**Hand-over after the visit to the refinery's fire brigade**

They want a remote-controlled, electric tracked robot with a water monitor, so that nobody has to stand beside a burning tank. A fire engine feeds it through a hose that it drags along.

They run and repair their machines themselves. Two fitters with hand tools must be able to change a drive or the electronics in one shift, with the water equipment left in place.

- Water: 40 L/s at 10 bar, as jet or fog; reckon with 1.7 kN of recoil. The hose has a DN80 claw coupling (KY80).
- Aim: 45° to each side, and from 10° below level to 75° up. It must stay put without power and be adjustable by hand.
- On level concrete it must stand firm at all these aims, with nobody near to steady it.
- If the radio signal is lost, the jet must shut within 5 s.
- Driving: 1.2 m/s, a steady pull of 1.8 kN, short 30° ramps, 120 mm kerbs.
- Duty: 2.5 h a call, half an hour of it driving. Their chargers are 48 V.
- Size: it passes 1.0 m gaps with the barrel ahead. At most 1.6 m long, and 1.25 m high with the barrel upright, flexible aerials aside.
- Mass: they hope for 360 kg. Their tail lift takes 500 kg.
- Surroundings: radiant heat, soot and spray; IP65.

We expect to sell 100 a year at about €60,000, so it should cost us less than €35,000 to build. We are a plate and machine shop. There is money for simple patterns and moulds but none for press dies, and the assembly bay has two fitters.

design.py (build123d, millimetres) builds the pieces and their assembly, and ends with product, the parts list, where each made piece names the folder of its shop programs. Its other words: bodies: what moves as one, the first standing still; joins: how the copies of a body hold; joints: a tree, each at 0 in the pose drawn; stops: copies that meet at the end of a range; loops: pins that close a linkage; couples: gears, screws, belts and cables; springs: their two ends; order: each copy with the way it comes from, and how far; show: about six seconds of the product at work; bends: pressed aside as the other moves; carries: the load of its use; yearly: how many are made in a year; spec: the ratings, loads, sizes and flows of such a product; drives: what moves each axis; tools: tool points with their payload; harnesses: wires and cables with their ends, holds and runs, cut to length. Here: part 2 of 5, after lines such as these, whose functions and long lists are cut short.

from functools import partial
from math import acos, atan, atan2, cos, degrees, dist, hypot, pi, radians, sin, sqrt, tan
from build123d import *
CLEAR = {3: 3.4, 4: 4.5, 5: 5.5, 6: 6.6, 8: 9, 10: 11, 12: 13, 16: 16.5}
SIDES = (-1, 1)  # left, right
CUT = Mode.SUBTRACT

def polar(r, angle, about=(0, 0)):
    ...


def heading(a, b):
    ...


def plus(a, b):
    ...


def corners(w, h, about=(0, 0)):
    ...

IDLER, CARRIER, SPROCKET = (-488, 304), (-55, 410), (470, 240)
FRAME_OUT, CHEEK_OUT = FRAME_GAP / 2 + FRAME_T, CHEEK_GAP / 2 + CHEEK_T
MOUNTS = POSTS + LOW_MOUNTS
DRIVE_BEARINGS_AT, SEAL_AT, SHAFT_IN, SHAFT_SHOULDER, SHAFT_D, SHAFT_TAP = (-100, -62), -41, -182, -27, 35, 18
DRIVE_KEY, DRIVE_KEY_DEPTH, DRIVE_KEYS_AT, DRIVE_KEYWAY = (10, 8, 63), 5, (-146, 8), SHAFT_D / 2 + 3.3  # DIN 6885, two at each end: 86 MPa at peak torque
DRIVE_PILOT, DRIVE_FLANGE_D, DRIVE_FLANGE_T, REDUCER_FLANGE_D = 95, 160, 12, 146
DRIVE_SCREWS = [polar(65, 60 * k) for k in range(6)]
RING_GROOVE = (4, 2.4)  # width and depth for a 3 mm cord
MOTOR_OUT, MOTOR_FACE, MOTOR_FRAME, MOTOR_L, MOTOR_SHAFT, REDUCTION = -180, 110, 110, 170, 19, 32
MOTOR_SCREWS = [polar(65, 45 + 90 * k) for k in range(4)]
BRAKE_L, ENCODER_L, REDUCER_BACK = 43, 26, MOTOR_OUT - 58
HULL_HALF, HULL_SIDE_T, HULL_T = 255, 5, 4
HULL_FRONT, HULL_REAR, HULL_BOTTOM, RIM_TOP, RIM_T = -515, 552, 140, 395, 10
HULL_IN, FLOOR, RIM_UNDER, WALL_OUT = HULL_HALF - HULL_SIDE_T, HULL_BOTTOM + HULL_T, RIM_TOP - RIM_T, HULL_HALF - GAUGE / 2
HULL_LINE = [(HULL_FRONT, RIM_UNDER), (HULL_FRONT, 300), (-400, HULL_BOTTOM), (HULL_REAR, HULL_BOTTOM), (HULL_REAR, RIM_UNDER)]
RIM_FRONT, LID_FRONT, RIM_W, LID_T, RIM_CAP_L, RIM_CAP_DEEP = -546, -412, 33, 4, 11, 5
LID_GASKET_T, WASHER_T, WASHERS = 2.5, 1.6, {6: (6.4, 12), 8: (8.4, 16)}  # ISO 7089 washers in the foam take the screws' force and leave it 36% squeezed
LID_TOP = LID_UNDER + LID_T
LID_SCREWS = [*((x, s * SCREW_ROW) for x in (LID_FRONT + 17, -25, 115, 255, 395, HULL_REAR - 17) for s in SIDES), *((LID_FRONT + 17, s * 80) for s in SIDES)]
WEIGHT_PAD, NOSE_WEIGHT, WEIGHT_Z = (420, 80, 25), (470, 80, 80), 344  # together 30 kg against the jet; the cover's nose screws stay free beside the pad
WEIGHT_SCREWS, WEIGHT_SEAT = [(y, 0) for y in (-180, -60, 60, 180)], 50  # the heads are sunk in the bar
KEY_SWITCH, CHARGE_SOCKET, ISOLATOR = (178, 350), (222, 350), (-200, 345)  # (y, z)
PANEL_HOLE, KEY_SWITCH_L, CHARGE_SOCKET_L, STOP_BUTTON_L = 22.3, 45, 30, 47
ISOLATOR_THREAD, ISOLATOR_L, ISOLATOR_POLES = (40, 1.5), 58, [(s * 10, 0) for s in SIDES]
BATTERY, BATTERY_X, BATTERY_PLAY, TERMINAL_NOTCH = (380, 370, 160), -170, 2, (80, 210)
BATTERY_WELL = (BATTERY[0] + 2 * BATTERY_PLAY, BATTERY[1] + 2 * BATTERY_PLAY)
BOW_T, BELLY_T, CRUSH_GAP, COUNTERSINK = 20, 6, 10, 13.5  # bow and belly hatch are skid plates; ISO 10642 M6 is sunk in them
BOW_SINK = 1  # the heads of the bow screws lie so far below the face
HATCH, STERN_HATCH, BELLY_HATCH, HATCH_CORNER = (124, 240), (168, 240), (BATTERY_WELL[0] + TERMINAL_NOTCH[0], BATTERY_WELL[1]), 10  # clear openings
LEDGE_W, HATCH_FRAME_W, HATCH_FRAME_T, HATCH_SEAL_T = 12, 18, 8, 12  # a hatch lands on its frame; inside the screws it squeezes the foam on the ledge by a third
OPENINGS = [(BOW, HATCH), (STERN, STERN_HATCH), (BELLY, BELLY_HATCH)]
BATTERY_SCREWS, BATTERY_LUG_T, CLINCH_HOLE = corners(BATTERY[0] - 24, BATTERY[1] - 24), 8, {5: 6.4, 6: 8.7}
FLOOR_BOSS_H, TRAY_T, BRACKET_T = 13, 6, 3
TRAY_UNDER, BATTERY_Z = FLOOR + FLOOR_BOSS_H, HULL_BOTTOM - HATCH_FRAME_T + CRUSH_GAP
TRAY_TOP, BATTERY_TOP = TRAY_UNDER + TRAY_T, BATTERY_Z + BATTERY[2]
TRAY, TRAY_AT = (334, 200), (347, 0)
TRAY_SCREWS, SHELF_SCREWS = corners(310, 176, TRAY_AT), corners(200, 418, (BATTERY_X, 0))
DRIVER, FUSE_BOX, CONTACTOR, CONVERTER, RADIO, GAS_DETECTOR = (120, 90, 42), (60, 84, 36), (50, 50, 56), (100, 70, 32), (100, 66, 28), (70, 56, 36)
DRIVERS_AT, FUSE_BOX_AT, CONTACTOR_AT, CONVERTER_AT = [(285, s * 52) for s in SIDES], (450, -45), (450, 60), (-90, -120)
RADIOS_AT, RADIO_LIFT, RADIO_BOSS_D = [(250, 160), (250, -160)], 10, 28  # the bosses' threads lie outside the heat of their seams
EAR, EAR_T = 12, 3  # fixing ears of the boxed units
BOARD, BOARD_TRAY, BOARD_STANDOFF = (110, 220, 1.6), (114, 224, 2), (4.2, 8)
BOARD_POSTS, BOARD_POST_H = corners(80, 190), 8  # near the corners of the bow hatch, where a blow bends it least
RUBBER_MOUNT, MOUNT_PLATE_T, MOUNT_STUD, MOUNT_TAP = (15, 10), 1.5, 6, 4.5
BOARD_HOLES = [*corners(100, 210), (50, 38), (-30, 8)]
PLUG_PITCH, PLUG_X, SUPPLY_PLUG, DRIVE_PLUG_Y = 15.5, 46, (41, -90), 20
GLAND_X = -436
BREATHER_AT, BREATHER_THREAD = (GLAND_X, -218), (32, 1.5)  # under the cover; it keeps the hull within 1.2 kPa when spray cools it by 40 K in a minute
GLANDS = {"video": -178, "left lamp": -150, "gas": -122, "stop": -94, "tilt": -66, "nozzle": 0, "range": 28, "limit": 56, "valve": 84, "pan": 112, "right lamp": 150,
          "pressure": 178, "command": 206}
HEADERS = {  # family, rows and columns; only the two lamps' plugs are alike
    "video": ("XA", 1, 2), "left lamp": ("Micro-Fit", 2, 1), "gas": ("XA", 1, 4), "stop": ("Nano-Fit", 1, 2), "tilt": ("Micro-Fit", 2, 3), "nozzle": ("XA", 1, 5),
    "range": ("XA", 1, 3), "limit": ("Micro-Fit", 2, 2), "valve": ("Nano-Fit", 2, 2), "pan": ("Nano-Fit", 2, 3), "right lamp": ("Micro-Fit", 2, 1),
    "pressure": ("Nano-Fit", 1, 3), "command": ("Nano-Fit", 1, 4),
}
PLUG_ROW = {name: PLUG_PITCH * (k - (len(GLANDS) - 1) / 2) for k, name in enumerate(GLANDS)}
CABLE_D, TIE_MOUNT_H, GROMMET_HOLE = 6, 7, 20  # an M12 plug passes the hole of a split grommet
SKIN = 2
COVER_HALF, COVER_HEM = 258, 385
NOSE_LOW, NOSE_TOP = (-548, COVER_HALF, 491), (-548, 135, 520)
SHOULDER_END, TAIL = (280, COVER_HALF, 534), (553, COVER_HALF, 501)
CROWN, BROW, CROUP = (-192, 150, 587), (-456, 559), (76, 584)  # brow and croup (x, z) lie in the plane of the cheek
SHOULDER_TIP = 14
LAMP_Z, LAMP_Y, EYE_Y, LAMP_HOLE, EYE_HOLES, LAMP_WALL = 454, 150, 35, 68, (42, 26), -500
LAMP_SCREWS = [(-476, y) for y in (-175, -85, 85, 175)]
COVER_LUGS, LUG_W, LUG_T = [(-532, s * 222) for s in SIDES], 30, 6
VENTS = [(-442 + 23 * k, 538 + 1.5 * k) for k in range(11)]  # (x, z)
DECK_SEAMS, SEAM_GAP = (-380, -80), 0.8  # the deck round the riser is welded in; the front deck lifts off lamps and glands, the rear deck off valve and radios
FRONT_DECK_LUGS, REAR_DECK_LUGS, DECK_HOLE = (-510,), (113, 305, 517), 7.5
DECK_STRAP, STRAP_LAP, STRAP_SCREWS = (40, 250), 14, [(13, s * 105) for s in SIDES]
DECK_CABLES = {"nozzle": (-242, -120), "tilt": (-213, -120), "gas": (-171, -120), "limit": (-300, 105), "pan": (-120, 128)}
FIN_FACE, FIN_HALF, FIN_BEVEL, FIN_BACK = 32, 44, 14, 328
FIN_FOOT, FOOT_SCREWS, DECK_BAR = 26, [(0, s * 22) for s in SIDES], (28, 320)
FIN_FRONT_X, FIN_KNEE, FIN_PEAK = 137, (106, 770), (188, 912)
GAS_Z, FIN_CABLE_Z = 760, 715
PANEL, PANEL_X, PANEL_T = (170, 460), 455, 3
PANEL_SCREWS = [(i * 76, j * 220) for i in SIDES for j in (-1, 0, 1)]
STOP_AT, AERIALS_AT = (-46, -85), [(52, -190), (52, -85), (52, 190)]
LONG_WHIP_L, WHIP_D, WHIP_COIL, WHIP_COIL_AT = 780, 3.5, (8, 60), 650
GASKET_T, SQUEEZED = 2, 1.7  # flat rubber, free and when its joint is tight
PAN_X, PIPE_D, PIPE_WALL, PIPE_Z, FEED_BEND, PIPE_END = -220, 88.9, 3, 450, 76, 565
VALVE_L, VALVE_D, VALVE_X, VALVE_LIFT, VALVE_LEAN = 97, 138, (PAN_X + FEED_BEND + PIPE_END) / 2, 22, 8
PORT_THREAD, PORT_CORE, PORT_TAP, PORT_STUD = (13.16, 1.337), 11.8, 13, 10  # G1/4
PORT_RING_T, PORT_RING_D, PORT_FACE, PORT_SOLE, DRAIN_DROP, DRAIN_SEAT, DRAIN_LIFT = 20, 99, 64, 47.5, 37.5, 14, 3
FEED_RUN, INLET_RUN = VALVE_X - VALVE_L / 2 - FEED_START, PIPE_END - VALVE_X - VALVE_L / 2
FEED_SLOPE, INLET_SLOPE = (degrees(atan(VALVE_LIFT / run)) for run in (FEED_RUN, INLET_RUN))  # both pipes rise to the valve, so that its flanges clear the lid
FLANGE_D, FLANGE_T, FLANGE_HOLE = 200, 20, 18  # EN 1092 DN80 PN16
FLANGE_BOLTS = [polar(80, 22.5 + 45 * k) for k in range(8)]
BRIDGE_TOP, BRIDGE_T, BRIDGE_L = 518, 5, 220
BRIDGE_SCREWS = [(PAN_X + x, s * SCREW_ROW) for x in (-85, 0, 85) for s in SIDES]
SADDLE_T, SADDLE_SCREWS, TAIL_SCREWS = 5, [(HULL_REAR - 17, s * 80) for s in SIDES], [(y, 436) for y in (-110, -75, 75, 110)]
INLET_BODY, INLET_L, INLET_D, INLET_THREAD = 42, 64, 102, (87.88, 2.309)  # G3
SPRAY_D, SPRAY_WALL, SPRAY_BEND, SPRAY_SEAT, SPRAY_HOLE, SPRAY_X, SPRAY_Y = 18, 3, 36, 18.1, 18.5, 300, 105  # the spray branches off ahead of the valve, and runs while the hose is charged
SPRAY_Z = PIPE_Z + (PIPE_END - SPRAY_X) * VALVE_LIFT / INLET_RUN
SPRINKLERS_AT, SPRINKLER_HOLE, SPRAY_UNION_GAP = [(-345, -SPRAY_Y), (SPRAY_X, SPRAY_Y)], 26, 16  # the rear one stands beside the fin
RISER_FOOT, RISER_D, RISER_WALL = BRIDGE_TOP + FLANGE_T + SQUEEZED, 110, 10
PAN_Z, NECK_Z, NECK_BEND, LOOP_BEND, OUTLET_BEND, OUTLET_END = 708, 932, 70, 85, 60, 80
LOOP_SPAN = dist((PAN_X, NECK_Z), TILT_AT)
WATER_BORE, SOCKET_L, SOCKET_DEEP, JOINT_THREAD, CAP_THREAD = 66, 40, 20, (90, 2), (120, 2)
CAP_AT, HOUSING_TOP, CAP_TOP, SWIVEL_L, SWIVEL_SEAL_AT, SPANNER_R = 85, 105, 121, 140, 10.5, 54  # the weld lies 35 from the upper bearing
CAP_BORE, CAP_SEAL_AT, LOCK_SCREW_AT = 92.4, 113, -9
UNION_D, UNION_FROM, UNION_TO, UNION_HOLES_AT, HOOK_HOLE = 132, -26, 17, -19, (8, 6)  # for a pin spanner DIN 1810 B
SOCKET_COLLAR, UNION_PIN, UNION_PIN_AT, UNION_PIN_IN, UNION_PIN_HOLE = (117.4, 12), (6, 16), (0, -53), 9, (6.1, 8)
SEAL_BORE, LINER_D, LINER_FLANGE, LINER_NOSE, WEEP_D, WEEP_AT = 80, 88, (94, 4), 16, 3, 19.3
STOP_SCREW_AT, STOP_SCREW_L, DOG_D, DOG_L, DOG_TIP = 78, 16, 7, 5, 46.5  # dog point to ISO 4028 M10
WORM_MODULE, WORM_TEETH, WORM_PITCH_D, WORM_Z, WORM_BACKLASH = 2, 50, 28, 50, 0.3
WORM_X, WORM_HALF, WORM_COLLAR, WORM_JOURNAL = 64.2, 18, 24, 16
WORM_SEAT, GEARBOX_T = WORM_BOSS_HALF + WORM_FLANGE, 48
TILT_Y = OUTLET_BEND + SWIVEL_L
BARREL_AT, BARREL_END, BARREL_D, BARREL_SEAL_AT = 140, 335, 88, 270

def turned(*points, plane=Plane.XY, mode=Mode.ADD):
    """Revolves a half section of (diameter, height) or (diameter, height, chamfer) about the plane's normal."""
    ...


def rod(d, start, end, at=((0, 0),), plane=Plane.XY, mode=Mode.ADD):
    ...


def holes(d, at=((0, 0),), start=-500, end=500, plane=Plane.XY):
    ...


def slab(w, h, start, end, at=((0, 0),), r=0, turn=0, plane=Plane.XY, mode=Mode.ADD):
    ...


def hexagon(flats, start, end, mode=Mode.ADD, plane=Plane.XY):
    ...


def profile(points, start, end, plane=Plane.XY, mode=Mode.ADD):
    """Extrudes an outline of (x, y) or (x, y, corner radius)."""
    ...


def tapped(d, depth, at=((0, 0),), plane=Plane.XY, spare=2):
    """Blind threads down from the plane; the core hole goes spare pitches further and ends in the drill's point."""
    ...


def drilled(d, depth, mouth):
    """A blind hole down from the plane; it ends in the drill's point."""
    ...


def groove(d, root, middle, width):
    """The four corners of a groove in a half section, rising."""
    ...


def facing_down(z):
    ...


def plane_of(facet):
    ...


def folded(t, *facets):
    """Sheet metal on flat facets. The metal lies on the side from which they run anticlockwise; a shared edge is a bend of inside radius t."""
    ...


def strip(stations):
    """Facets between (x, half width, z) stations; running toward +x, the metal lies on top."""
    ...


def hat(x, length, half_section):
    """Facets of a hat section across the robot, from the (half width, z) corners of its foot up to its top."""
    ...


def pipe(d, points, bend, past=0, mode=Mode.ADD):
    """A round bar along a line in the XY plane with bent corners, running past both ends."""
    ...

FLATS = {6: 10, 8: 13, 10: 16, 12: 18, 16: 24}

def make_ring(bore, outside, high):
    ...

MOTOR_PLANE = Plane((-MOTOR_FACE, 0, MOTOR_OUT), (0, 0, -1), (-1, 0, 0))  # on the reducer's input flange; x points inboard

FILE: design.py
def make_reducer():
    wall = WALL_OUT - HULL_SIDE_T
    with BuildPart() as case:
        rod(REDUCER_FLANGE_D, wall - 18, wall)
        slab(118, 118, REDUCER_BACK, wall - 18, r=14)
        rod(36, REDUCER_BACK - 3, REDUCER_BACK, [(30, 0)])
        slab(34, 8, REDUCER_BACK - 14, REDUCER_BACK - 3, [(30, 0)], 4)  # this knob frees the output for towing
        rod(100, -60, -14, plane=MOTOR_PLANE)
        slab(MOTOR_FRAME, MOTOR_FRAME, -14, 0, r=8, plane=MOTOR_PLANE)
        holes(DRIVE_PILOT + 0.05, start=wall - 6, end=wall)
        holes(55.1, start=MOTOR_OUT - 30, end=wall)
        holes(90, start=MOTOR_OUT - 30, end=MOTOR_OUT - 19)
        holes(8, DRIVE_SCREWS, wall - 17, wall)
        holes(95.05, start=-5, end=0, plane=MOTOR_PLANE)
        holes(36.1, start=-90, end=0, plane=MOTOR_PLANE)
        holes(60, start=-56, end=-46, plane=MOTOR_PLANE)
        holes(8, MOTOR_SCREWS, -14, 0, MOTOR_PLANE)
    return case.part


def make_reducer_output():
    with BuildPart() as sleeve:
        rod(55, MOTOR_OUT - 29.9, WALL_OUT - 12)
        rod(88, MOTOR_OUT - 29.9, MOTOR_OUT - 19.1)  # crown wheel
        holes(SHAFT_D)
        slab(2 * DRIVE_KEYWAY, DRIVE_KEY[0], SHAFT_IN - 5, 0, mode=CUT)
    return sleeve.part


def make_reducer_input():
    with BuildPart() as sun:
        turned((0, -81), (24, -81), (36, -55.9), (58, -55.9), (58, -46.1), (36, -46.1), (36, -8), (MOTOR_SHAFT, -8, 0.5), (MOTOR_SHAFT, -42), (0, -42))
        slab(12.3, 6, -42, 0, [(6.15, 0)], mode=CUT)
    return sun.part


def make_motor_stator():
    with BuildPart() as stator:
        slab(MOTOR_FRAME, MOTOR_FRAME, 0, MOTOR_L, r=8)
        slab(24, 24, 12, MOTOR_L, corners(98, 98), 7, mode=CUT)
        rod(95, -4, 0)
        slab(16, 24, 60, 110, [(MOTOR_FRAME / 2, 24)], 3)  # lead outlet
        slab(16, 24, 60, 110, [(MOTOR_FRAME / 2, -24)], 3)
        holes(MOTOR_SHAFT + 0.1)
        holes(CLEAR[8], MOTOR_SCREWS)
        holes(57, start=19.9, end=MOTOR_L - 19.9)
    return stator.part


def make_motor_rotor():
    with BuildPart() as rotor:
        rod(MOTOR_SHAFT, -40, MOTOR_L + BRAKE_L - 2)
        rod(56, 20, MOTOR_L - 20)
        slab(12, 6, -37, -9, [(6, 0)])  # key 6 x 6
        rod(8, MOTOR_L, MOTOR_L + BRAKE_L + 14)
    return rotor.part


def make_motor_brake():
    with BuildPart() as brake:
        turned((MOTOR_SHAFT + 0.1, 0), (103, 0), *groove(103, 90, 10, 6), (103, BRAKE_L, 2), (MOTOR_SHAFT + 0.1, BRAKE_L))
    return brake.part


def make_motor_encoder():
    with BuildPart() as encoder:
        turned((8.2, 0), (58, 0), (58, ENCODER_L, 2), (0, ENCODER_L), (0, 16), (8.2, 16))
    return encoder.part


# Hull
def make_hull_bottom():
    with BuildPart() as bottom:
        folded(HULL_T, *strip([(x, HULL_IN, z) for x, z in HULL_LINE]))
        holes(PANEL_HOLE, [KEY_SWITCH, CHARGE_SOCKET], 0, 600, Plane.YZ)
        holes(ISOLATOR_THREAD[0] + 0.3, [ISOLATOR], 0, 600, Plane.YZ)
        for wall, size in OPENINGS[:2]:
            slab(*size, -HULL_T - 1, 1, r=HATCH_CORNER, plane=wall, mode=CUT)
        slab(*BATTERY_WELL, HULL_BOTTOM, FLOOR, [(BATTERY_X, 0)], HATCH_CORNER, mode=CUT)
        slab(2 * TERMINAL_NOTCH[0], TERMINAL_NOTCH[1], HULL_BOTTOM, FLOOR, [(BATTERY_X + BATTERY_WELL[0] / 2, 0)], HATCH_CORNER, mode=CUT)  # a hand reaches the plugs
    return bottom.part


def round_opening(size, t, outer, inner=None):
    """A plate, or a frame, whose edges lie so far outside an opening."""
    for margin, mode in [(outer, Mode.ADD)] + [(inner, CUT)] * (inner is not None):
        slab(size[0] + 2 * margin, size[1] + 2 * margin, 0, t, r=HATCH_CORNER + margin, mode=mode)


def hatch_screws(size):
    rows = [[side * ((k + 0.5) / round(side / 80) - 0.5) for k in range(round(side / 80))] for side in size]
    x, y = (side / 2 + LEDGE_W + HATCH_FRAME_W / 2 for side in size)
    return [*((along, s * y) for along in rows[0] for s in SIDES), *((s * x, along) for along in rows[1] for s in SIDES)]


def make_hatch_frame(size=HATCH):
    with BuildPart() as surround:
        round_opening(size, HATCH_FRAME_T, LEDGE_W + HATCH_FRAME_W, LEDGE_W)
        holes(6, hatch_screws(size))
    return surround.part


def make_hatch_seal(size=HATCH):
    with BuildPart() as seal:
        round_opening(size, HATCH_SEAL_T, LEDGE_W - 1, 1)
    return seal.part


def hatch_plate(size, t, countersink=0):
    with BuildPart() as plate:
        round_opening(size, t, LEDGE_W + HATCH_FRAME_W)
        holes(CLEAR[6], hatch_screws(size))
        if countersink:
            with Locations(*[(*p, t) for p in hatch_screws(size)]):
                CounterSinkHole(CLEAR[6] / 2, countersink / 2, counter_sink_angle=90)
    return plate.part


def make_hatch():
    """At the bow. It meets the rubble first, and its weight holds the nose down against the jet."""
    return hatch_plate(HATCH, BOW_T, COUNTERSINK + 2 * BOW_SINK)


def make_stern_frame():
    return make_hatch_frame(STERN_HATCH)


def make_stern_seal():
    return make_hatch_seal(STERN_HATCH)


def make_stern_hatch():
    return hatch_plate(STERN_HATCH, HULL_T)


def make_belly_frame():
    return make_hatch_frame(BELLY_HATCH)


def make_belly_seal():
    return make_hatch_seal(BELLY_HATCH)


def make_belly_hatch():
    return hatch_plate(BELLY_HATCH, BELLY_T, COUNTERSINK)


def make_hull_side():
    with BuildPart() as side:
        profile(HULL_LINE, -HULL_SIDE_T / 2, HULL_SIDE_T / 2)
        holes(DRIVE_PILOT + 0.3, [SPROCKET])
        holes(CLEAR[8], [plus(SPROCKET, p) for p in DRIVE_SCREWS])
        holes(20.2, MOUNTS)
    return side.part


def lid_outline(front, t):
    slab(HULL_REAR - front, 2 * HULL_HALF, 0, t, [((HULL_REAR + front) / 2, 0)], 3)


def lid_opening():
    slab(HULL_REAR - LID_FRONT - 2 * RIM_W, 2 * (HULL_HALF - RIM_W), 0, RIM_T, [((HULL_REAR + LID_FRONT) / 2, 0)], 12, mode=CUT)


RIM_SCREWS = {6: LID_SCREWS, 8: BRIDGE_SCREWS + SADDLE_SCREWS}
RIM_CAPS = RIM_SCREWS[6] + RIM_SCREWS[8] + LAMP_SCREWS


def make_hull_rim():
    with BuildPart() as rim:
        lid_outline(RIM_FRONT, RIM_T)
        lid_opening()
        for d, places in RIM_SCREWS.items():
            holes(d, places)
        holes(6, LAMP_SCREWS)
        holes(16, [(GLAND_X, y) for y in GLANDS.values()])
        holes(BREATHER_THREAD[0], [BREATHER_AT])
        holes(CLEAR[6], COVER_LUGS)
    return rim.part


def make_rim_cap():
    """Shuts a tapped hole of the rim from below."""
    d = CLEAR[8]
    with BuildPart() as cap:
        turned((0, -RIM_CAP_L), (15, -RIM_CAP_L, 1), (15, 0), (d, 0), (d, -RIM_CAP_DEEP), (0, -RIM_CAP_DEEP - 0.3 * d))
    return cap.part


def make_lid_gasket():
    with BuildPart() as gasket:
        lid_outline(LID_FRONT, LID_GASKET_T)
        lid_opening()
        for d, places in RIM_SCREWS.items():
            holes(WASHERS[d][1] - 0.4, places)  # the washers stay in them
    return gasket.part


def ears(size, at=(0, 0)):
    return [plus(at, (s * (size[0] + EAR) / 2, 0)) for s in SIDES]


def make_lid():
    with BuildPart() as lid:
        lid_outline(LID_FRONT, LID_T)
        for d, places in RIM_SCREWS.items():
            holes(CLEAR[d], places)
    return lid.part


def make_radio_boss():
    with BuildPart() as boss:
        turned((4, 0), (RADIO_BOSS_D, 0), (RADIO_BOSS_D, RADIO_LIFT, 0.5), (4, RADIO_LIFT))
    return boss.part


def make_board_post():
    with BuildPart() as post:
        turned((4, 0), (16, 0), (16, BOARD_POST_H, 0.5), (4, BOARD_POST_H))
    return post.part


def make_hull_rib():
    high = RIM_UNDER - FLOOR
    half = [(HULL_IN - 8, 0), (HULL_IN, 8), (HULL_IN, high - 20), (HULL_IN - 24, high - 20, 5), (HULL_IN - 45, 36, 15)]
    with BuildPart() as rib:
        profile(half + [(-p[0], *p[1:]) for p in half[::-1]], -HULL_T / 2, HULL_T / 2)
    return rib.part


MOUNT_L, MOUNT_THREAD, TOW_BOSS_L = -WALL_OUT - FRAME_OUT, 26, 24
MOUNT_BLANK = [(0, -4), (20, -4, 0.5), (20, 0), (35, 0), (35, MOUNT_L), (0, MOUNT_L)]


def make_mount_boss():
    with BuildPart() as boss:
        turned(*MOUNT_BLANK)
        tapped(12, MOUNT_THREAD, plane=Plane.XY.offset(MOUNT_L))
    return boss.part


def make_floor_boss():
    with BuildPart() as boss:
        turned((6, 0), (18, 0), (18, FLOOR_BOSS_H, 0.5), (6, FLOOR_BOSS_H))
    return boss.part


def make_tow_boss():
    with BuildPart() as boss:
        turned((12, 0), (35, 0), (35, TOW_BOSS_L, 1), (12, TOW_BOSS_L))
    return boss.part


def make_weight_pad():
    """Welded on the bow wall, which shuts its tapped holes."""
    with BuildPart() as pad:
        slab(*WEIGHT_PAD[:2], 0, WEIGHT_PAD[2])
        holes(10, WEIGHT_SCREWS)
    return pad.part


def make_nose_weight():
    with BuildPart() as weight:
        slab(*NOSE_WEIGHT[:2], 0, NOSE_WEIGHT[2])
        holes(CLEAR[10], WEIGHT_SCREWS)
        holes(18, WEIGHT_SCREWS, WEIGHT_SEAT)
    return weight.part


def make_tow_eye():  # DIN 580 M12
    with BuildPart() as eye:
        turned((0, -20), (12, -20, 1), (12, 0), (30, 0), (30, 6), (16, 11), (0, 11))
        with Locations(Plane.XZ.shift_origin((0, 0, 28))):
            Torus(21, 6)
    return eye.part


# Electrics
PLUG_WELLS = {"SB175": (54.4, 25.4, 22), "XT60": (15.9, 8.6, 8), "Micro-Fit 2x1": (7.2, 4.2, 6), "Micro-Fit 2x2": (7.2, 7.2, 6), "Micro-Fit 2x3": (10.2, 7.2, 6)}
ROUND_SOCKETS = {"M12": 12, "M8": 8, "SMA": 6.35}  # IEC 61076-2, IEC 61169-15


def stands_out(kind):
    return 11 if kind.split()[0] in ROUND_SOCKETS else 4


def on_top(size, kind, x, y):
    return kind, Plane((x, y, size[2] + stands_out(kind)), (1, 0, 0), (0, 0, 1))


def on_end(size, kind, way, y, z):
    return kind, Plane((way * (size[0] / 2 + stands_out(kind)), y, z), (0, 1, 0), (way, 0, 0))


TERMINAL_PANEL = (BATTERY[0] + 16, 200)
TERMINALS = {  # kind and mouth of each unit's sockets and studs
    "Battery": {"power": on_end(TERMINAL_PANEL, "SB175", 1, -45, 130), "charge": on_end(TERMINAL_PANEL, "XT60", 1, 80, 130)},
    "Fuse box": {"plus": on_end(FUSE_BOX, "ring M8", -1, 14, 24), "minus": on_end(FUSE_BOX, "ring M8", -1, -30, 24), "fused": on_top(FUSE_BOX, "ring M8", 14, 26),
                 "left": on_top(FUSE_BOX, "ring M6", -18, -12), "right": on_top(FUSE_BOX, "ring M6", -18, 30), "control": on_top(FUSE_BOX, "XT60", 14, -28)},
    "Contactor": {"in": on_top(CONTACTOR, "ring M8", 14, -8), "left": on_top(CONTACTOR, "ring M6", -14, -14), "right": on_top(CONTACTOR, "ring M6", -14, 12),
                  "coil": on_top(CONTACTOR, "Micro-Fit 2x1", 12, 16)},
    "Motor driver": {"plus": on_top(DRIVER, "ring M6", 51, 12), "minus": on_top(DRIVER, "ring M6", 51, -12), "bus": on_top(DRIVER, "Micro-Fit 2x2", -48, 33),
                     **{phase: on_top(DRIVER, "ring M6", -28 + 18 * k, 0) for k, phase in enumerate("UVW")}, "sensors": on_top(DRIVER, "Micro-Fit 2x3", 32, 0),
                     "brake": on_end(DRIVER, "Micro-Fit 2x1", -1, 11, 18), "encoder": on_end(DRIVER, "Micro-Fit 2x2", -1, 11, 31)},
    "Converter": {"in": on_end(CONVERTER, "XT60", 1, -18, 20), "out": on_end(CONVERTER, "XT60", -1, 20, 20)},
    "Command radio": {"data": on_end(RADIO, "M12 4", -1, -20, 17), "aerial 1": on_end(RADIO, "SMA", 1, 20, 17)},
    "Video radio": {"supply": on_end(RADIO, "M8 3", -1, -20, 17), "camera": on_end(RADIO, "M12 4", -1, 20, 17),
                    "aerial 1": on_end(RADIO, "SMA", 1, -20, 17), "aerial 2": on_end(RADIO, "SMA", 1, 20, 17)},
    "Gas detector": {"cable": on_top(GAS_DETECTOR, "M12 4", -39, 17)},
    "Aerial base": {"cable": ("SMA", facing_down(-20))},
    "Gearmotor": {"cable": ("M12 5", Plane((0, 26, GEARBOX_T + 17), (0, 0, 1), (0, 1, 0)))},
    "Limit switch box": {"cable": ("M8 3", Plane((-43, -21, 26), (0, 1, 0), (-1, 0, 0)))},
    "Valve body": {"cable": ("M12 4", Plane((-101, 0, 135), (0, 1, 0), (-1, 0, 0)))},
    "Pressure sensor": {"cable": ("M8 3", Plane((0, 0, 49), (0, 1, 0), (0, 0, 1)))},
    "Actuator": {"cable": ("M8 5", Plane((0, 50, 92), (1, 0, 0), (0, 0, -1)))},
}


def terminals(name):
    for kind, mouth in TERMINALS[name].values():
        if kind in PLUG_WELLS:
            wide, high, deep = PLUG_WELLS[kind]
            slab(wide + 3, high + 3, -deep, 0, plane=mouth)
            slab(wide, high, -deep, 0, plane=mouth, mode=CUT)
            if kind == "XT60":
                rod(3.5, -deep, -0.3, [(s * 3.6, 0) for s in SIDES], mouth)
            if kind == "SB175":  # two contacts, and the wall between them
                slab(12, 3, -deep, -3, [(s * 13, 0) for s in SIDES], plane=mouth)
                slab(2, high, -deep, 0, plane=mouth)
        elif kind.startswith("ring"):  # stud with its nut
            d = int(kind[-1])
            turned((0, -5), (2 * d, -5), (2 * d, 0), (d, 0), (d, 4 + d, 0.5), (0, 4 + d), plane=mouth)
            hexagon(FLATS[d], 2, 2 + 0.8 * d, plane=mouth)
        else:
            rod(ROUND_SOCKETS[kind.split()[0]], -13, 0, plane=mouth)


def make_battery():
    with BuildPart() as battery:
        slab(*BATTERY[:2], 0, BATTERY[2], r=10)
        slab(TERMINAL_PANEL[0] - BATTERY[0], TERMINAL_PANEL[1], 110, 150, [(BATTERY[0] / 2, 0)], 3)
        slab(56, 56, 0, BATTERY[2] - BATTERY_LUG_T, corners(*BATTERY[:2]), 10, mode=CUT)  # it hangs by four corner lugs
        holes(CLEAR[6], BATTERY_SCREWS)
        slab(120, 44, 50, 85, [(0, s * BATTERY[1] / 2) for s in SIDES], 8, mode=CUT)  # grips
        terminals("Battery")
    return battery.part


def make_battery_clamp():
    leg = BATTERY[1] / 2 + 3
    with BuildPart() as clamp:
        folded(BRACKET_T, *hat(BATTERY_X, BATTERY[0], [(220, TRAY_UNDER), (leg, TRAY_UNDER), (leg, BATTERY_TOP)]))
        holes(CLEAR[6], SHELF_SCREWS)
        holes(7.1, ears(CONVERTER, CONVERTER_AT))
        holes(CLINCH_HOLE[6], [plus((BATTERY_X, 0), p) for p in BATTERY_SCREWS])
        slab(230, 80, -300, 300, [(BATTERY_X, (TRAY_UNDER + BATTERY_TOP) / 2)], 15, plane=Plane.XZ, mode=CUT)  # a key reaches the screws through these
    return clamp.part


TRAY_UNITS = [*((DRIVER, at) for at in DRIVERS_AT), (FUSE_BOX, FUSE_BOX_AT), (CONTACTOR, CONTACTOR_AT)]


def make_power_tray():
    with BuildPart() as tray:
        slab(*TRAY, 0, TRAY_T, [TRAY_AT], 8)
        holes(CLEAR[6], TRAY_SCREWS)
        holes(4, [p for unit in TRAY_UNITS for p in ears(*unit)])
    return tray.part


def make_boxed_unit(name, size, fins=0):
    """A potted or cased electronic unit on a base with two fixing ears."""
    length, wide, high = size
    with BuildPart() as unit:
        slab(length + 2 * EAR, wide, 0, EAR_T, r=4)
        slab(length, wide, EAR_T, high, r=4)
        holes(CLEAR[4], ears(size))
        for k in range(fins):
            slab(length, 6, 7 + 6 * k, 10 + 6 * k, [(0, s * wide / 2) for s in SIDES], mode=CUT)
        terminals(name)
    return unit.part


def make_gas_detector():
    length, wide, high = GAS_DETECTOR
    with BuildPart() as detector:
        slab(length + 2 * EAR, wide, 0, high, r=6)
        rod(18, high, high + 8, [(x, 0) for x in (-26, 0, 26)])  # sensor heads
        holes(4, ears(GAS_DETECTOR), 0, 9)
        terminals("Gas detector")
    return detector.part


def make_control_board():
    with BuildPart() as board:
        slab(*BOARD[:2], 0, BOARD[2])
        holes(3.2, BOARD_HOLES)
        holes(3, [(-PLUG_X - 4.32, y) for name, y in PLUG_ROW.items() if HEADERS[name][0] == "Micro-Fit"])  # pegs of the Molex 43045 angled headers
        holes(1.7, [(-PLUG_X - 5.68, y + s * 1.25 * (HEADERS[name][2] - 1)) for name, y in PLUG_ROW.items() if HEADERS[name][0] == "Nano-Fit" for s in SIDES])  # Molex 105313, 105314
    return board.part


def make_board_tray():
    with BuildPart() as tray:
        slab(*BOARD_TRAY[:2], 0, BOARD_TRAY[2], r=6)
        holes(BOARD_STANDOFF[0], BOARD_HOLES)
        holes(CLEAR[4], BOARD_POSTS)
    return tray.part


def make_board_mount_foot():
    with BuildPart() as foot:
        turned((0, -MOUNT_STUD), (4, -MOUNT_STUD, 0.5), (4, 0), (RUBBER_MOUNT[0], 0), (RUBBER_MOUNT[0], MOUNT_PLATE_T), (0, MOUNT_PLATE_T))
    return foot.part

def make_board_mount_cap():
    d, high = RUBBER_MOUNT
    with BuildPart() as cap:
        rod(d, high - MOUNT_PLATE_T, high)
        rod(6.2, high - MOUNT_TAP - 0.5, high)
        holes(4, start=high - MOUNT_TAP)
    return cap.part


def make_board_mount_rubber():
    d, high = RUBBER_MOUNT
    with BuildPart() as rubber:
        rod(d, MOUNT_PLATE_T, high - MOUNT_PLATE_T)
        add(make_board_mount_cap(), mode=CUT)
    return rubber.part


def make_breather():
    d = BREATHER_THREAD[0]
    with BuildPart() as breather:
        turned((0, -9), (d, -9, 0.8), (d, 0), (28, 0), (28, 9), (35, 9), (35, 20, 2), (0, 20))
        hexagon(36, 0, 6)
        holes(24, end=13)  # up to the membrane
        for k in range(3):  # windows under the cap
            slab(40, 8, 14, 16.5, turn=60 * k, mode=CUT)
    return breather.part


def make_gland():
    with BuildPart() as gland:
        turned((0, -6), (16, -6, 0.7), (16, 0), (15, 0), (15, 6), (17, 6), (17, 21, 3), (0, 21))
        hexagon(18, 0, 5)
        hexagon(18, 6, 14)
        holes(CABLE_D)
        holes(10, end=5)
    return gland.part


def make_grommet():
    with BuildPart() as grommet:
        turned((CABLE_D, -SKIN - 2), (GROMMET_HOLE + 2, -SKIN - 2, 1), *groove(GROMMET_HOLE + 2, GROMMET_HOLE, -SKIN / 2, SKIN)[:3],
               (GROMMET_HOLE + 5, 0), (GROMMET_HOLE + 5, 3, 1.5), (CABLE_D, 3))
    return grommet.part


def make_tie_mount():
    with BuildPart() as mount:
        slab(25, 25, 0, 2, r=2)
        slab(12, 10, 2, TIE_MOUNT_H)
        slab(6, 10, 2, 4.5, mode=CUT)
    return mount.part


def make_panel_unit(head, high, deep):
    """A switch or socket for a 22 mm panel hole."""
    with BuildPart() as unit:
        turned((0, -deep), (21, -deep, 1), (21, -14), (22, -14), (22, 0), (head, 0), (head, high, 2), (0, high))
        slab(14, 3, high, high + 8, r=1)
    return unit.part


def make_isolator():
    d = ISOLATOR_THREAD[0]
    with BuildPart() as switch:
        turned((0, -ISOLATOR_L), (d - 2, -ISOLATOR_L, 1), (d - 2, -14), (d, -14), (d, 0), (56, 0), (56, 8, 2), (44, 8), (44, 14, 2), (0, 14))
        slab(48, 12, 14, 34, r=4)
        holes(7, [(14, 25)], plane=Plane.XZ)  # for a padlock
        holes(12, ISOLATOR_POLES, end=3 - ISOLATOR_L)  # mouths of the shrouded terminals
    return switch.part


def make_stop_button():
    with BuildPart() as button:
        turned((0, -STOP_BUTTON_L), (21, -STOP_BUTTON_L, 1), (21, -14), (22, -14), (22, 0), (29.5, 0), (29.5, 11, 1), (20, 11), (20, 20), (40, 20), (40, 39), (0, 39))
        fillet(button.edges().filter_by(GeomType.CIRCLE).sort_by(Axis.Z)[-1], 11)
    return button.part


def make_aerial_base():
    with BuildPart() as base:
        turned((0, -14), (12, -14, 0.6), (12, 0), (20, 0), (20, 5, 1), (13, 5), (13, 34), (0, 34))
        hexagon(16, 5, 12)
        terminals("Aerial base")
    return base.part


def make_aerial_coil():
    with BuildPart() as coil:
        turned((0, 34), (18, 34, 1), (18, 58), (12, 72), (0, 72))
    return coil.part


def make_whip(length):
    with BuildPart() as whip:
        turned((0, 72), (7, 72), (7, 92), (WHIP_D, 98), (WHIP_D, length, 1), (0, length))
    return whip.part


def make_nose_unit(d):
    """A lamp, camera or range sensor on an M16 stem; it looks along +z, and can be drawn out through its hole in the nose."""
    with BuildPart() as unit:
        turned((0, -14), (16, -14, 0.7), (16, 0), (d, 0, d / 12), (d, 43, 1), (d - 6, 43), (d - 8, 41), (0, 41))
    return unit.part


def make_lamp_bracket():
    with BuildPart() as bracket:
        folded(BRACKET_T, *strip([(LAMP_WALL - BRACKET_T, 190, LAMP_Z + 22), (LAMP_WALL - BRACKET_T, 190, RIM_TOP), (-464, 190, RIM_TOP)]))
        holes(CLEAR[16], [(s * y, LAMP_Z) for s in SIDES for y in (LAMP_Y, EYE_Y)], -600, 0, Plane.YZ)
        holes(CLEAR[6], LAMP_SCREWS)
    return bracket.part


# Cover
def near(station):
    return (station[0], -station[1], station[2])


def on_plane(plane, x, y=None, z=None):
    """The point of a plane of which two coordinates are known."""
    n, o = plane.z_dir, plane.origin
    if y is None:
        return (x, o.Y - (n.X * (x - o.X) + n.Z * (z - o.Z)) / n.Y, z)
    return (x, y, o.Z - (n.X * (x - o.X) + n.Y * (y - o.Y)) / n.Z)


SHOULDER = plane_of([near(NOSE_LOW), near(SHOULDER_END), near(NOSE_TOP)])
CHEEK_FOOT = [on_plane(SHOULDER.offset(SKIN), NOSE_TOP[0] + 0.75, -NOSE_TOP[1]), on_plane(SHOULDER.offset(SKIN), SHOULDER_END[0] - 4, SHOULDER_TIP - COVER_HALF)]
CHEEK = plane_of([*CHEEK_FOOT, near(CROWN)])
RIDGE = [CHEEK_FOOT[0], on_plane(CHEEK, BROW[0], z=BROW[1]), near(CROWN), on_plane(CHEEK, CROUP[0], z=CROUP[1]), CHEEK_FOOT[1]]
DECK = [*(near(p) for p in RIDGE), TAIL]


def deck_span(x):
    return next((a, b) for a, b in zip(DECK, DECK[1:]) if x <= b[0])


def deck_station(x):
    a, b = deck_span(x)
    return tuple(p + (q - p) * (x - a[0]) / (b[0] - a[0]) for p, q in zip(a, b))


def on_deck(x, y=0):
    """The deck's outer face above (x, y)."""
    a, b = deck_span(x)
    along = Vector(b[0] - a[0], 0, b[2] - a[2])
    outside = Plane(a, along, along.cross(Vector(0, 1, 0))).offset(SKIN)
    return Plane(on_plane(outside, x, y), along, outside.z_dir)


def over_lug(x, side):
    """The deck's outer face above a lug that lies along its edge."""
    a, b = (Vector(p[0], side * (p[1] if x < SHOULDER_END[0] else COVER_HALF), p[2]) for p in (deck_station(x), deck_span(x)[1]))
    return Location(Plane(a, b - a, on_deck(x).z_dir)) * Pos(0, -side * LUG_W / 2, SKIN)


def deck_facets(start, end, gap=0):
    stations = [deck_station(start + gap), *(p for p in DECK if start < p[0] < end), deck_station(end - gap)]
    return strip([(x, half - gap, z) for x, half, z in stations])


FIN_FEET = [on_deck(FIN_FRONT_X - FIN_FOOT), on_deck(FIN_BACK + FIN_FOOT)]
STRAPS = [Location(on_deck(x)) * Rot(0, 0, turn) for x, turn in zip(DECK_SEAMS, (180, 0))]
DECK_LUGS = [[over_lug(x, s) for x in row for s in SIDES] for row in (FRONT_DECK_LUGS, REAR_DECK_LUGS)]
DECK_SCREWS = [[strap * Pos(*p) for p in STRAP_SCREWS] + lugs for strap, lugs in zip(STRAPS, DECK_LUGS)]


def make_deck():
    with BuildPart() as deck:
        folded(SKIN, *deck_facets(*DECK_SEAMS))
        holes(142, [(PAN_X, 0)], 500, 700)  # the riser's union nut passes through
        slab(6, 138, 500, 700, [(CROWN[0], 0)], mode=CUT)  # bend reliefs
        for x, y in DECK_CABLES.values():
            holes(GROMMET_HOLE, start=-5, end=5, plane=on_deck(x, y))
        holes(SPRINKLER_HOLE, start=-5, end=5, plane=on_deck(*SPRINKLERS_AT[0]))
    return deck.part


def make_front_deck():
    with BuildPart() as deck:
        folded(SKIN, *deck_facets(DECK[0][0], DECK_SEAMS[0], SEAM_GAP))
        for screw in DECK_SCREWS[0]:
            holes(DECK_HOLE, start=-5, end=5, plane=Plane(screw))
    return deck.part


def make_rear_deck():
    *front, (a, b, c, d) = deck_facets(DECK_SEAMS[1], TAIL[0], SEAM_GAP)
    corner = on_plane(plane_of([a, b, c, d]), SHOULDER_END[0] + 4, COVER_HALF - SEAM_GAP)
    with BuildPart() as deck:
        folded(SKIN, *front, [a, b, near(corner), c, d, corner])
        for screw in DECK_SCREWS[1]:
            holes(DECK_HOLE, start=-5, end=5, plane=Plane(screw))
        holes(SPRINKLER_HOLE, start=-5, end=5, plane=on_deck(*SPRINKLERS_AT[1]))
        for foot in FIN_FEET:
            holes(CLEAR[6], FOOT_SCREWS, -5, 5, foot)
        slab(PANEL[0] - 36, PANEL[1] - 40, -5, 5, r=8, plane=on_deck(PANEL_X), mode=CUT)
        holes(6.4, PANEL_SCREWS, -5, 5, on_deck(PANEL_X))
    return deck.part


def make_deck_strap():
    with BuildPart() as strap:
        slab(*DECK_STRAP, 0, LUG_T, [(DECK_STRAP[0] / 2 - STRAP_LAP, 0)], 3)
        holes(6, STRAP_SCREWS)
    return strap.part


def make_left_flank():
    a, b, tail = near(NOSE_LOW), near(SHOULDER_END), near(TAIL)
    step = on_plane(on_deck(TAIL[0]).offset(-SKIN), b[0] + 4, -COVER_HALF)
    ledge = [on_plane(SHOULDER, x, foot[1] + 4) for x, foot in ((b[0] - 12, CHEEK_FOOT[1]), (a[0] + 3, CHEEK_FOOT[0]))]
    wall = Plane.XZ.offset(COVER_HALF)
    with BuildPart() as flank:
        folded(SKIN, [(a[0], a[1], COVER_HEM), (b[0], b[1], COVER_HEM), b, a], [a, b, *ledge])
        profile([(b[0], COVER_HEM), (tail[0], COVER_HEM), (tail[0], tail[2]), (step[0], step[2]), (step[0], b[2] - 6), (b[0], b[2] - 6)], 0, SKIN, wall)
        slab(34, 5, -1, 3, [(232 - 3 * k, 496 - 13 * k) for k in range(5)], 2.5, 8, wall, CUT)  # louvre slots
    return flank.part


def make_right_flank():
    with BuildPart() as flank:
        add(make_left_flank())
        mirror(about=Plane.XZ, mode=Mode.REPLACE)
    return flank.part


def make_cover_cheek():
    def local(p):
        return tuple(CHEEK.to_local_coords(Vector(p)))[:2]

    with BuildPart() as cheek:
        profile([local(p) for p in RIDGE], -SKIN / 2, SKIN / 2)
        for x, z in VENTS:
            slab(24, 7, -SKIN, SKIN, [local(on_plane(CHEEK, x, z=z))], 3.5, 60, mode=CUT)
    return cheek.part


def make_nose_plate():
    half = [(COVER_HALF + SKIN, RIM_TOP - 2), (COVER_HALF + SKIN, NOSE_LOW[2] + SKIN), (NOSE_TOP[1], NOSE_TOP[2] + 2 * SKIN)]
    with BuildPart() as nose:
        profile(half + [(-y, z) for y, z in half[::-1]], 0, SKIN)
        holes(LAMP_HOLE, [(s * LAMP_Y, LAMP_Z) for s in SIDES])
        for s, d in zip(SIDES, EYE_HOLES):
            holes(d, [(-s * EYE_Y, LAMP_Z)])
    return nose.part


def make_tail_plate():
    with BuildPart() as plate:
        profile([(48, COVER_HEM), (COVER_HALF + SKIN, COVER_HEM), (COVER_HALF + SKIN, TAIL[2]), (48, TAIL[2])], -SKIN / 2, SKIN / 2)
        holes(CLEAR[5], TAIL_SCREWS[2:])
    return plate.part


def make_cover_lug():
    with BuildPart() as lug:
        slab(2 * (COVER_LUGS[0][0] - NOSE_LOW[0]), LUG_W, 0, LUG_T)
        holes(6)
    return lug.part


def make_deck_bar():
    with BuildPart() as bar:
        slab(*DECK_BAR, 0, LUG_T, r=3)
        holes(CLINCH_HOLE[6], FOOT_SCREWS)
    return bar.part


def make_fin_foot():
    half = [(-10, FIN_FACE, 6), (36, FIN_FACE, 3), (36, FIN_HALF), (70, FIN_HALF)]
    with BuildPart() as foot:
        profile([(p[0], -p[1], *p[2:]) for p in half] + half[::-1], 0, LUG_T)
        holes(CLEAR[6], FOOT_SCREWS)
    return foot.part


def deck_z(x):
    return on_deck(x).origin.Z


FIN_LINE = [(FIN_FRONT_X, deck_z(FIN_FRONT_X) + LUG_T + 1), FIN_KNEE, FIN_PEAK]
FIN_BROW = plane_of(strip([(x, FIN_FACE, z) for x, z in FIN_LINE])[0]).offset(SKIN)
FIN_ENTRY = Plane(FIN_BROW.origin + Vector(0, -FIN_FACE, 0) + FIN_BROW.y_dir * (FIN_CABLE_Z - FIN_LINE[0][1]) - FIN_BROW.x_dir * 16, FIN_BROW.x_dir, FIN_BROW.z_dir)


def make_fin_spine():
    x, z = FIN_PEAK
    top = [(x, FIN_FACE, z), (x + FIN_BEVEL, FIN_HALF, z), (FIN_BACK, FIN_HALF, z)]
    with BuildPart() as spine:
        folded(SKIN, *strip([(x, FIN_FACE, z) for x, z in FIN_LINE]), [*(near(p) for p in top), *top[::-1]])
        holes(GROMMET_HOLE, start=-5, end=5, plane=FIN_ENTRY)
    return spine.part


def make_fin_back():
    heel, peak = on_plane(FIN_FEET[1].offset(LUG_T), FIN_BACK, 0)[2], FIN_PEAK[1]
    with BuildPart() as back:
        slab(2 * FIN_HALF, peak - heel, FIN_BACK, FIN_BACK + SKIN, [(0, (peak + heel) / 2)], plane=Plane.YZ)
        holes(CLEAR[4], [(0, GAS_Z + z) for z, _ in ears(GAS_DETECTOR)], plane=Plane.YZ)
        slab(50, 5, 0, 500, [(0, GAS_Z + 65 + 12 * k) for k in range(5)], 2.5, plane=Plane.YZ, mode=CUT)  # air for the gas detector
    return back.part


def make_left_fin_side():
    face = [(x, -FIN_FACE, z) for x, z in FIN_LINE]
    edge = [(x + FIN_BEVEL, -FIN_HALF, z) for x, z in FIN_LINE]
    crease = DECK[-2][0]
    sole = [(x, -FIN_HALF, deck_z(x) + 0.5) for x in (FIN_FRONT_X + FIN_BEVEL + 6, crease, FIN_BACK)]

    def bevel(k):
        gap = (Vector(face[k + 1]) - Vector(face[k])).normalized() * 2
        return [tuple(Vector(p) + gap * way) for p, way in ((edge[k], k), (edge[k + 1], k - 1), (face[k + 1], -1), (face[k], 1))]

    low, high = bevel(0), bevel(1)
    with BuildPart() as side:
        folded(SKIN, [*sole, (FIN_BACK, -FIN_HALF, FIN_PEAK[1]), *high[1::-1], *low[1::-1]], low, high)
    return side.part


def make_right_fin_side():
    with BuildPart() as side:
        add(make_left_fin_side())
        mirror(about=Plane.XZ, mode=Mode.REPLACE)
    return side.part


def make_aerial_panel():
    with BuildPart() as panel:
        slab(*PANEL, 0, PANEL_T, r=8)
        holes(CLEAR[5], PANEL_SCREWS)
        holes(PANEL_HOLE, [STOP_AT])
        holes(12.3, AERIALS_AT)
    return panel.part


# Feed pipe
def make_monitor_bridge():
    with BuildPart() as bridge:
        folded(BRIDGE_T, *hat(PAN_X, BRIDGE_L, [(HULL_HALF - 1, LID_TOP), (205, LID_TOP), (115, BRIDGE_TOP - BRIDGE_T)]))
        holes(CLEAR[8], BRIDGE_SCREWS)
        holes(FLANGE_HOLE, [plus((PAN_X, 0), p) for p in FLANGE_BOLTS[1:-1]], end=600)
        slab(300, 100, 450, 600, [(PAN_X + 100, 0)], 50, mode=CUT)  # the elbow comes in from behind
    return bridge.part


def mitred_pipe(run, slope):
    length = hypot(run, VALVE_LIFT)
    rod(PIPE_D, -10, length + 10)
    holes(PIPE_D - 2 * PIPE_WALL)
    for z, keep in ((0, Keep.TOP), (length, Keep.BOTTOM)):
        split(bisect_by=Plane(Pos(0, 0, z) * Rot(0, -slope, 0)), keep=keep)


def make_feed_pipe():
    with BuildPart() as tube:
        mitred_pipe(FEED_RUN, FEED_SLOPE)
    return tube.part


BRANCH_AT = hypot(PIPE_END - SPRAY_X, SPRAY_Z - PIPE_Z)


def make_inlet_pipe():
    with BuildPart() as tube:
        mitred_pipe(INLET_RUN, INLET_SLOPE)
        holes(SPRAY_SEAT, [(0, BRANCH_AT)], plane=Plane.XZ)
    return tube.part


SENSOR_PORT, DRAIN_PORT = (Plane((PORT_FACE, y, PORT_RING_T / 2), (0, 0, 1), (1, 0, 0)) for y in (0, -DRAIN_DROP))
PORTS = [(SENSOR_PORT, 26), (DRAIN_PORT, 58)]  # mouth and drilled depth
SPRAY_EYE = (-SPRAY_Y, SPRAY_Z - PIPE_Z)


def port_ring_blank(stock=0):
    with BuildPart() as blank:
        rod(PORT_RING_D, 0, PORT_RING_T)
        profile([(0, -PORT_RING_D / 2), (PORT_FACE + stock, -PORT_RING_D / 2), (PORT_FACE + stock, 14), (0, 14)], 0, PORT_RING_T)
        slab(hypot(*SPRAY_EYE) + 36, 36, 0, PORT_RING_T, [Vector(SPRAY_EYE) / 2], 18, heading((0, 0), SPRAY_EYE))
        holes(PIPE_D - 2 * PIPE_WALL)
    return blank.part


def make_port_ring():
    """At the waterway's lowest point. The drain leaves below the floor of the bore, the pressure sensor sits above it, and an eye carries the spray pipe."""
    with BuildPart() as ring:
        add(port_ring_blank())
        split(bisect_by=Plane.XZ.offset(PORT_SOLE), keep=Keep.BOTTOM)
        holes(SPRAY_HOLE, [SPRAY_EYE])
        for mouth, deep in PORTS:
            drilled(PORT_CORE, deep, mouth)
            holes(PORT_THREAD[0], start=-PORT_TAP, end=0, plane=mouth)
    return ring.part


def make_drain_valve():
    with BuildPart() as valve:
        turned((0, -PORT_STUD), (PORT_THREAD[0], -PORT_STUD, 0.8), (PORT_THREAD[0], 0), (14, 0), (14, 24, 1), (0, 24))
        hexagon(17, 0, 16)
        turned((0, -PORT_STUD), (9, -PORT_STUD), (9, 2), (12, 2), (12, DRAIN_SEAT), (6, DRAIN_SEAT), (6, 24), (0, 24), mode=CUT)
    return valve.part


def make_drain_poppet():
    """The valve's spring holds it open until the water's pressure puts it on its seat."""
    face = DRAIN_SEAT - DRAIN_LIFT
    with BuildPart() as poppet:
        slab(11.8, 1, 2, face)
        rod(8, face - 2, face)
    return poppet.part


def make_pressure_sensor():
    with BuildPart() as sensor:
        turned((0, -PORT_STUD), (PORT_THREAD[0], -PORT_STUD, 0.8), (PORT_THREAD[0], 0), (18.5, 0), (18.5, 38, 1.5), (0, 38))
        hexagon(19, 0, 8)
        holes(3.5, end=2)
        terminals("Pressure sensor")
    return sensor.part


SPRAY_RISES = [round(deck_z(x) + 2 - SPRAY_Z) for x, _ in SPRINKLERS_AT]
SPRAY_UNION_X = SPRAY_X - SPRAY_RISES[1] - SPRAY_UNION_GAP / 2
SPRAY_PIPE_LEGS, SPRAY_BRANCH_LEGS = (SPRAY_UNION_X - SPRAY_UNION_GAP / 2 - SPRINKLERS_AT[0][0], SPRAY_RISES[0]), (round(SPRAY_Y - PIPE_D / 2 + PIPE_WALL), SPRAY_RISES[1])


def make_spray_pipe(legs=SPRAY_PIPE_LEGS):
    """It runs along x to its bend at the origin, then along y to an end that is tapped G1/4."""
    line = [(-legs[0], 0), (0, 0), (0, legs[1])]
    with BuildPart() as tube:
        pipe(SPRAY_D, line, SPRAY_BEND)
        pipe(SPRAY_D - 2 * SPRAY_WALL, line, SPRAY_BEND, 1, CUT)
        holes(PORT_THREAD[0], start=-legs[1], end=PORT_TAP - legs[1], plane=Plane.XZ)
    return tube.part


def make_spray_branch():
    return make_spray_pipe(SPRAY_BRANCH_LEGS)


def make_spray_union():
    with BuildPart() as union:
        rod(26, -15, 15)
        hexagon(27, -4, 4)
        holes(15)
        for s in SIDES:
            hexagon(32, s * 12, s * 30)
            holes(SPRAY_D, start=s * SPRAY_UNION_GAP / 2, end=s * 30)
    return union.part


def make_valve_body():
    """With its actuator; the water runs along x, the stem along z."""
    half, bore = VALVE_L / 2, PIPE_D - 2 * PIPE_WALL
    with BuildPart() as body:
        seams = [p for s in SIDES for p in groove(VALVE_D, VALVE_D - 2, s * 14, 1)]
        turned((0, -half), (PIPE_D, -half), (PIPE_D, -26), (VALVE_D, -26, 1), *seams, (VALVE_D, 26, 1), (PIPE_D, 26), (PIPE_D, half), (0, half), plane=Plane.YZ)
        for k in range(6):  # through bolts
            hexagon(FLATS[8], -32, 32, plane=Plane.YZ.shift_origin((0, *polar(58, 60 * k))))
        turned((0, 60), (30, 60), (30, 82), (65, 82), (65, 90), (0, 90))  # ISO 5211 F05
        slab(130, 84, 90, 180, [(-25, 0)], 12)
        holes(bore, plane=Plane.YZ)
        holes(14.1, start=-52.1, end=90.1)
        terminals("Valve body")
    return body.part


def make_valve_disc():
    rim = PIPE_D - 2 * PIPE_WALL - 0.1
    with BuildPart() as disc:
        turned((0, -9), (24, -9), (rim, -1), (rim, 1), (24, 9), (0, 9), plane=Plane.YZ)
        rod(14, -52, 90)
    return disc.part


def make_feed_elbow():
    with BuildPart() as elbow:
        with BuildSketch():
            with Locations((-FEED_BEND, 0)):
                Circle(PIPE_D / 2)
                Circle(PIPE_D / 2 - PIPE_WALL, mode=CUT)
        revolve(axis=Axis((0, 0, 0), (0, -1, 0)), revolution_arc=90)
    return elbow.part


def make_feed_flange():
    deep, bore = PIPE_Z + FEED_BEND - BRIDGE_TOP, PIPE_D - 2 * PIPE_WALL
    with BuildPart() as flange:
        turned((PIPE_D + 2.3, 0), (FLANGE_D, 0, 1), (FLANGE_D, FLANGE_T, 1), (bore, FLANGE_T, 0.5), (bore, deep), (PIPE_D + 2.3, deep))
        holes(FLANGE_HOLE, FLANGE_BOLTS)
    return flange.part


def make_flange_gasket():  # EN 1514-1 DN80
    with BuildPart() as gasket:
        rod(FLANGE_D, 0, GASKET_T)
        holes(89)
        holes(FLANGE_HOLE, FLANGE_BOLTS)
    return gasket.part


def make_pipe_saddle():
    with BuildPart() as saddle:
        folded(SADDLE_T, *strip([(TAIL[0] - 40, 125, LID_TOP), (TAIL[0], 125, LID_TOP), (TAIL[0], 125, PIPE_Z)]))
        holes(CLEAR[8], SADDLE_SCREWS)
        holes(5, TAIL_SCREWS, 0, 600, Plane.YZ)
        holes(PIPE_D + 0.3, [(0, PIPE_Z + (PIPE_END - TAIL[0]) * VALVE_LIFT / INLET_RUN)], TAIL[0] - SADDLE_T, 600, Plane.YZ)
        slab(6 * SADDLE_T, 56, LID_TOP, LID_TOP + 4 * SADDLE_T, [(TAIL[0], 0)], mode=CUT)  # relief through the bend under the pipe
    return saddle.part


def make_inlet_nipple():
    d = INLET_THREAD[0]
    with BuildPart() as nipple:
        turned((74, 0, 4), (INLET_D, 0, 1), (INLET_D, INLET_BODY, 1), (d - 4, INLET_BODY), (d - 4, INLET_BODY + 5), (d, INLET_BODY + 5), (d, INLET_L, 1.5), (74, INLET_L, 0.5))
    return nipple.part


def make_sprinkler():
    """The jet strikes a deflector on two posts, and spreads all round over deck and tracks."""
    with BuildPart() as sprinkler:
        turned((0, -PORT_STUD), (PORT_THREAD[0], -PORT_STUD, 0.8), (PORT_THREAD[0], 0), (0, 0))
        hexagon(17, 0, 5)
        turned((0, -PORT_STUD), (9, -PORT_STUD), (9, -2), (4.5, 2), (4.5, 5), (0, 5), mode=CUT)
        slab(3, 2, 5, 10, [(s * 6.5, 0) for s in SIDES])
        turned((0, 7), (8, 10), (20, 10), (20, 12, 1), (0, 12))
    return sprinkler.part


def make_hose_coupling():
    """DN80 claw coupling, GB 12514 KY80, on a G3 thread."""
    deep = INLET_L - INLET_BODY - 2
    with BuildPart() as coupling:
        turned((INLET_THREAD[0], 0), (102, 0, 1), (102, 22), (126, 28), (126, 48, 2), (74, 48), (74, deep), (INLET_THREAD[0], deep))
        slab(10, 30, 48, 62, [(s * 54, 0) for s in SIDES], 2)
        slab(16, 30, 57, 62, [(s * 57, 0) for s in SIDES], 2)
    return coupling.part


# Monitor
RISER_SEAT = 12
RISER_L = PAN_Z - SOCKET_L - RISER_FOOT - RISER_SEAT
NECK_LINE = [(0, 0), (0, NECK_Z - PAN_Z - SWIVEL_L), (TILT_Y + SOCKET_L, NECK_Z - PAN_Z - SWIVEL_L)]
LOOP_LINE = [(0, 0), (LOOP_BEND + 4, 0), (LOOP_BEND + 4, LOOP_SPAN), (0, LOOP_SPAN)]
OUTLET_LINE = [(OUTLET_BEND, 0), (0, 0), (0, OUTLET_END)]
OUTLET_RADIUS = OUTLET_BEND - 2


def make_riser_flange():
    bore = RISER_D - 2 * RISER_WALL
    with BuildPart() as flange:
        turned((bore, 0, 0.5), (FLANGE_D, 0, 1), (FLANGE_D, FLANGE_T, 1), (RISER_D + 0.4, FLANGE_T, 0.5), (RISER_D + 0.4, RISER_SEAT), (bore, RISER_SEAT))
        holes(FLANGE_HOLE, FLANGE_BOLTS)
    return flange.part


def make_riser():
    return make_ring(RISER_D - 2 * RISER_WALL, RISER_D, RISER_L)


SOCKET_SECTION = [(WATER_BORE + 4, -SOCKET_L, 3), (RISER_D, -SOCKET_L, 3), (RISER_D, -SOCKET_COLLAR[1]), (SOCKET_COLLAR[0], -SOCKET_COLLAR[1], 0.3), (SOCKET_COLLAR[0], 0, 0.5),
                  (SEAL_BORE, 0, 1.5), (SEAL_BORE, -LINER_NOSE - 1), (WATER_BORE + 4, -LINER_NOSE - 1)]


def make_socket():
    """The union nut draws its collar against a swivel housing, whose pin clocks it; the seal is radial."""
    with BuildPart() as socket:
        turned(*SOCKET_SECTION)
        drilled(*UNION_PIN_HOLE, Plane((*UNION_PIN_AT, 0)))
    return socket.part


UNION_LOCK, UNION_HOOK = (Plane((*polar(UNION_D / 2, a), UNION_HOLES_AT), (0, 0, 1), (*polar(1, a), 0)) for a in (0, 90))


def make_union_nut():
    thread, lip, bore = CAP_THREAD[0], -SOCKET_COLLAR[1], RISER_D + 0.6
    rings = [p for z in (-9, 5) for p in groove(UNION_D, UNION_D - 2, z, 2)]
    with BuildPart() as nut:
        turned((bore, UNION_FROM, 0.5), (UNION_D, UNION_FROM, 1.5), *rings, (UNION_D, UNION_TO - 0.5, 1.5), (thread, UNION_TO - 0.5),
               (thread, lip + 4), (thread + 1, lip + 4), (thread + 1, lip), (bore, lip))
        holes(8, start=-15, end=1, plane=UNION_LOCK)
        drilled(*HOOK_HOLE, UNION_HOOK)
    return nut.part


def make_seal_liner():
    """Both water seals of a swivel bear on it, so that the cast housing stays dry."""
    (flange, high), nose, seat = LINER_FLANGE, SEAL_BORE - 0.2, LINER_D + 0.02
    with BuildPart() as liner:
        turned((WATER_BORE, -LINER_NOSE, 0.5), (nose, -LINER_NOSE, 1), *groove(nose, SEAL_BORE - 2 * RING_GROOVE[1], -LINER_NOSE / 2, RING_GROOVE[0]), (nose, 0),
               (flange, 0), (flange, high), (seat, high), (seat, UNION_TO, 0.6), (SEAL_BORE, UNION_TO, 1.5), (SEAL_BORE, high), (WATER_BORE, high))
    return liner.part


def make_outlet_socket():
    thread, d, length = JOINT_THREAD[0], 112, BARREL_AT - OUTLET_END
    with BuildPart() as socket:
        turned((WATER_BORE + 4, -length, 3), (d, -length, 3), (d, 0, 1), (thread, 0), (thread, 4 - SOCKET_DEEP), (thread + 1, 4 - SOCKET_DEEP),
               (thread + 1, -SOCKET_DEEP), (WATER_BORE + 4, -SOCKET_DEEP))
        holes(8, [(0, LOCK_SCREW_AT)], 0, 100, Plane.YZ)
    return socket.part


def make_joint_gasket():
    return make_ring(WATER_BORE + 4, JOINT_THREAD[0] - 2.5, GASKET_T)


def joint_nose(shoulder):
    """The outside of the threaded end that goes into a socket."""
    d, tip = JOINT_THREAD[0], shoulder - SOCKET_DEEP + SQUEEZED
    return [(d, tip, 1.2), (d, shoulder - 4), (d - 3, shoulder - 4), (d - 3, shoulder)]


WORM_PLANE = Plane((WORM_X, 0, WORM_Z), (1, 0, 0), (0, 1, 0))  # z runs along the worm toward its motor
DOG_SEAT = Plane((0, DOG_TIP, STOP_SCREW_AT), (1, 0, 0), (0, 1, 0))
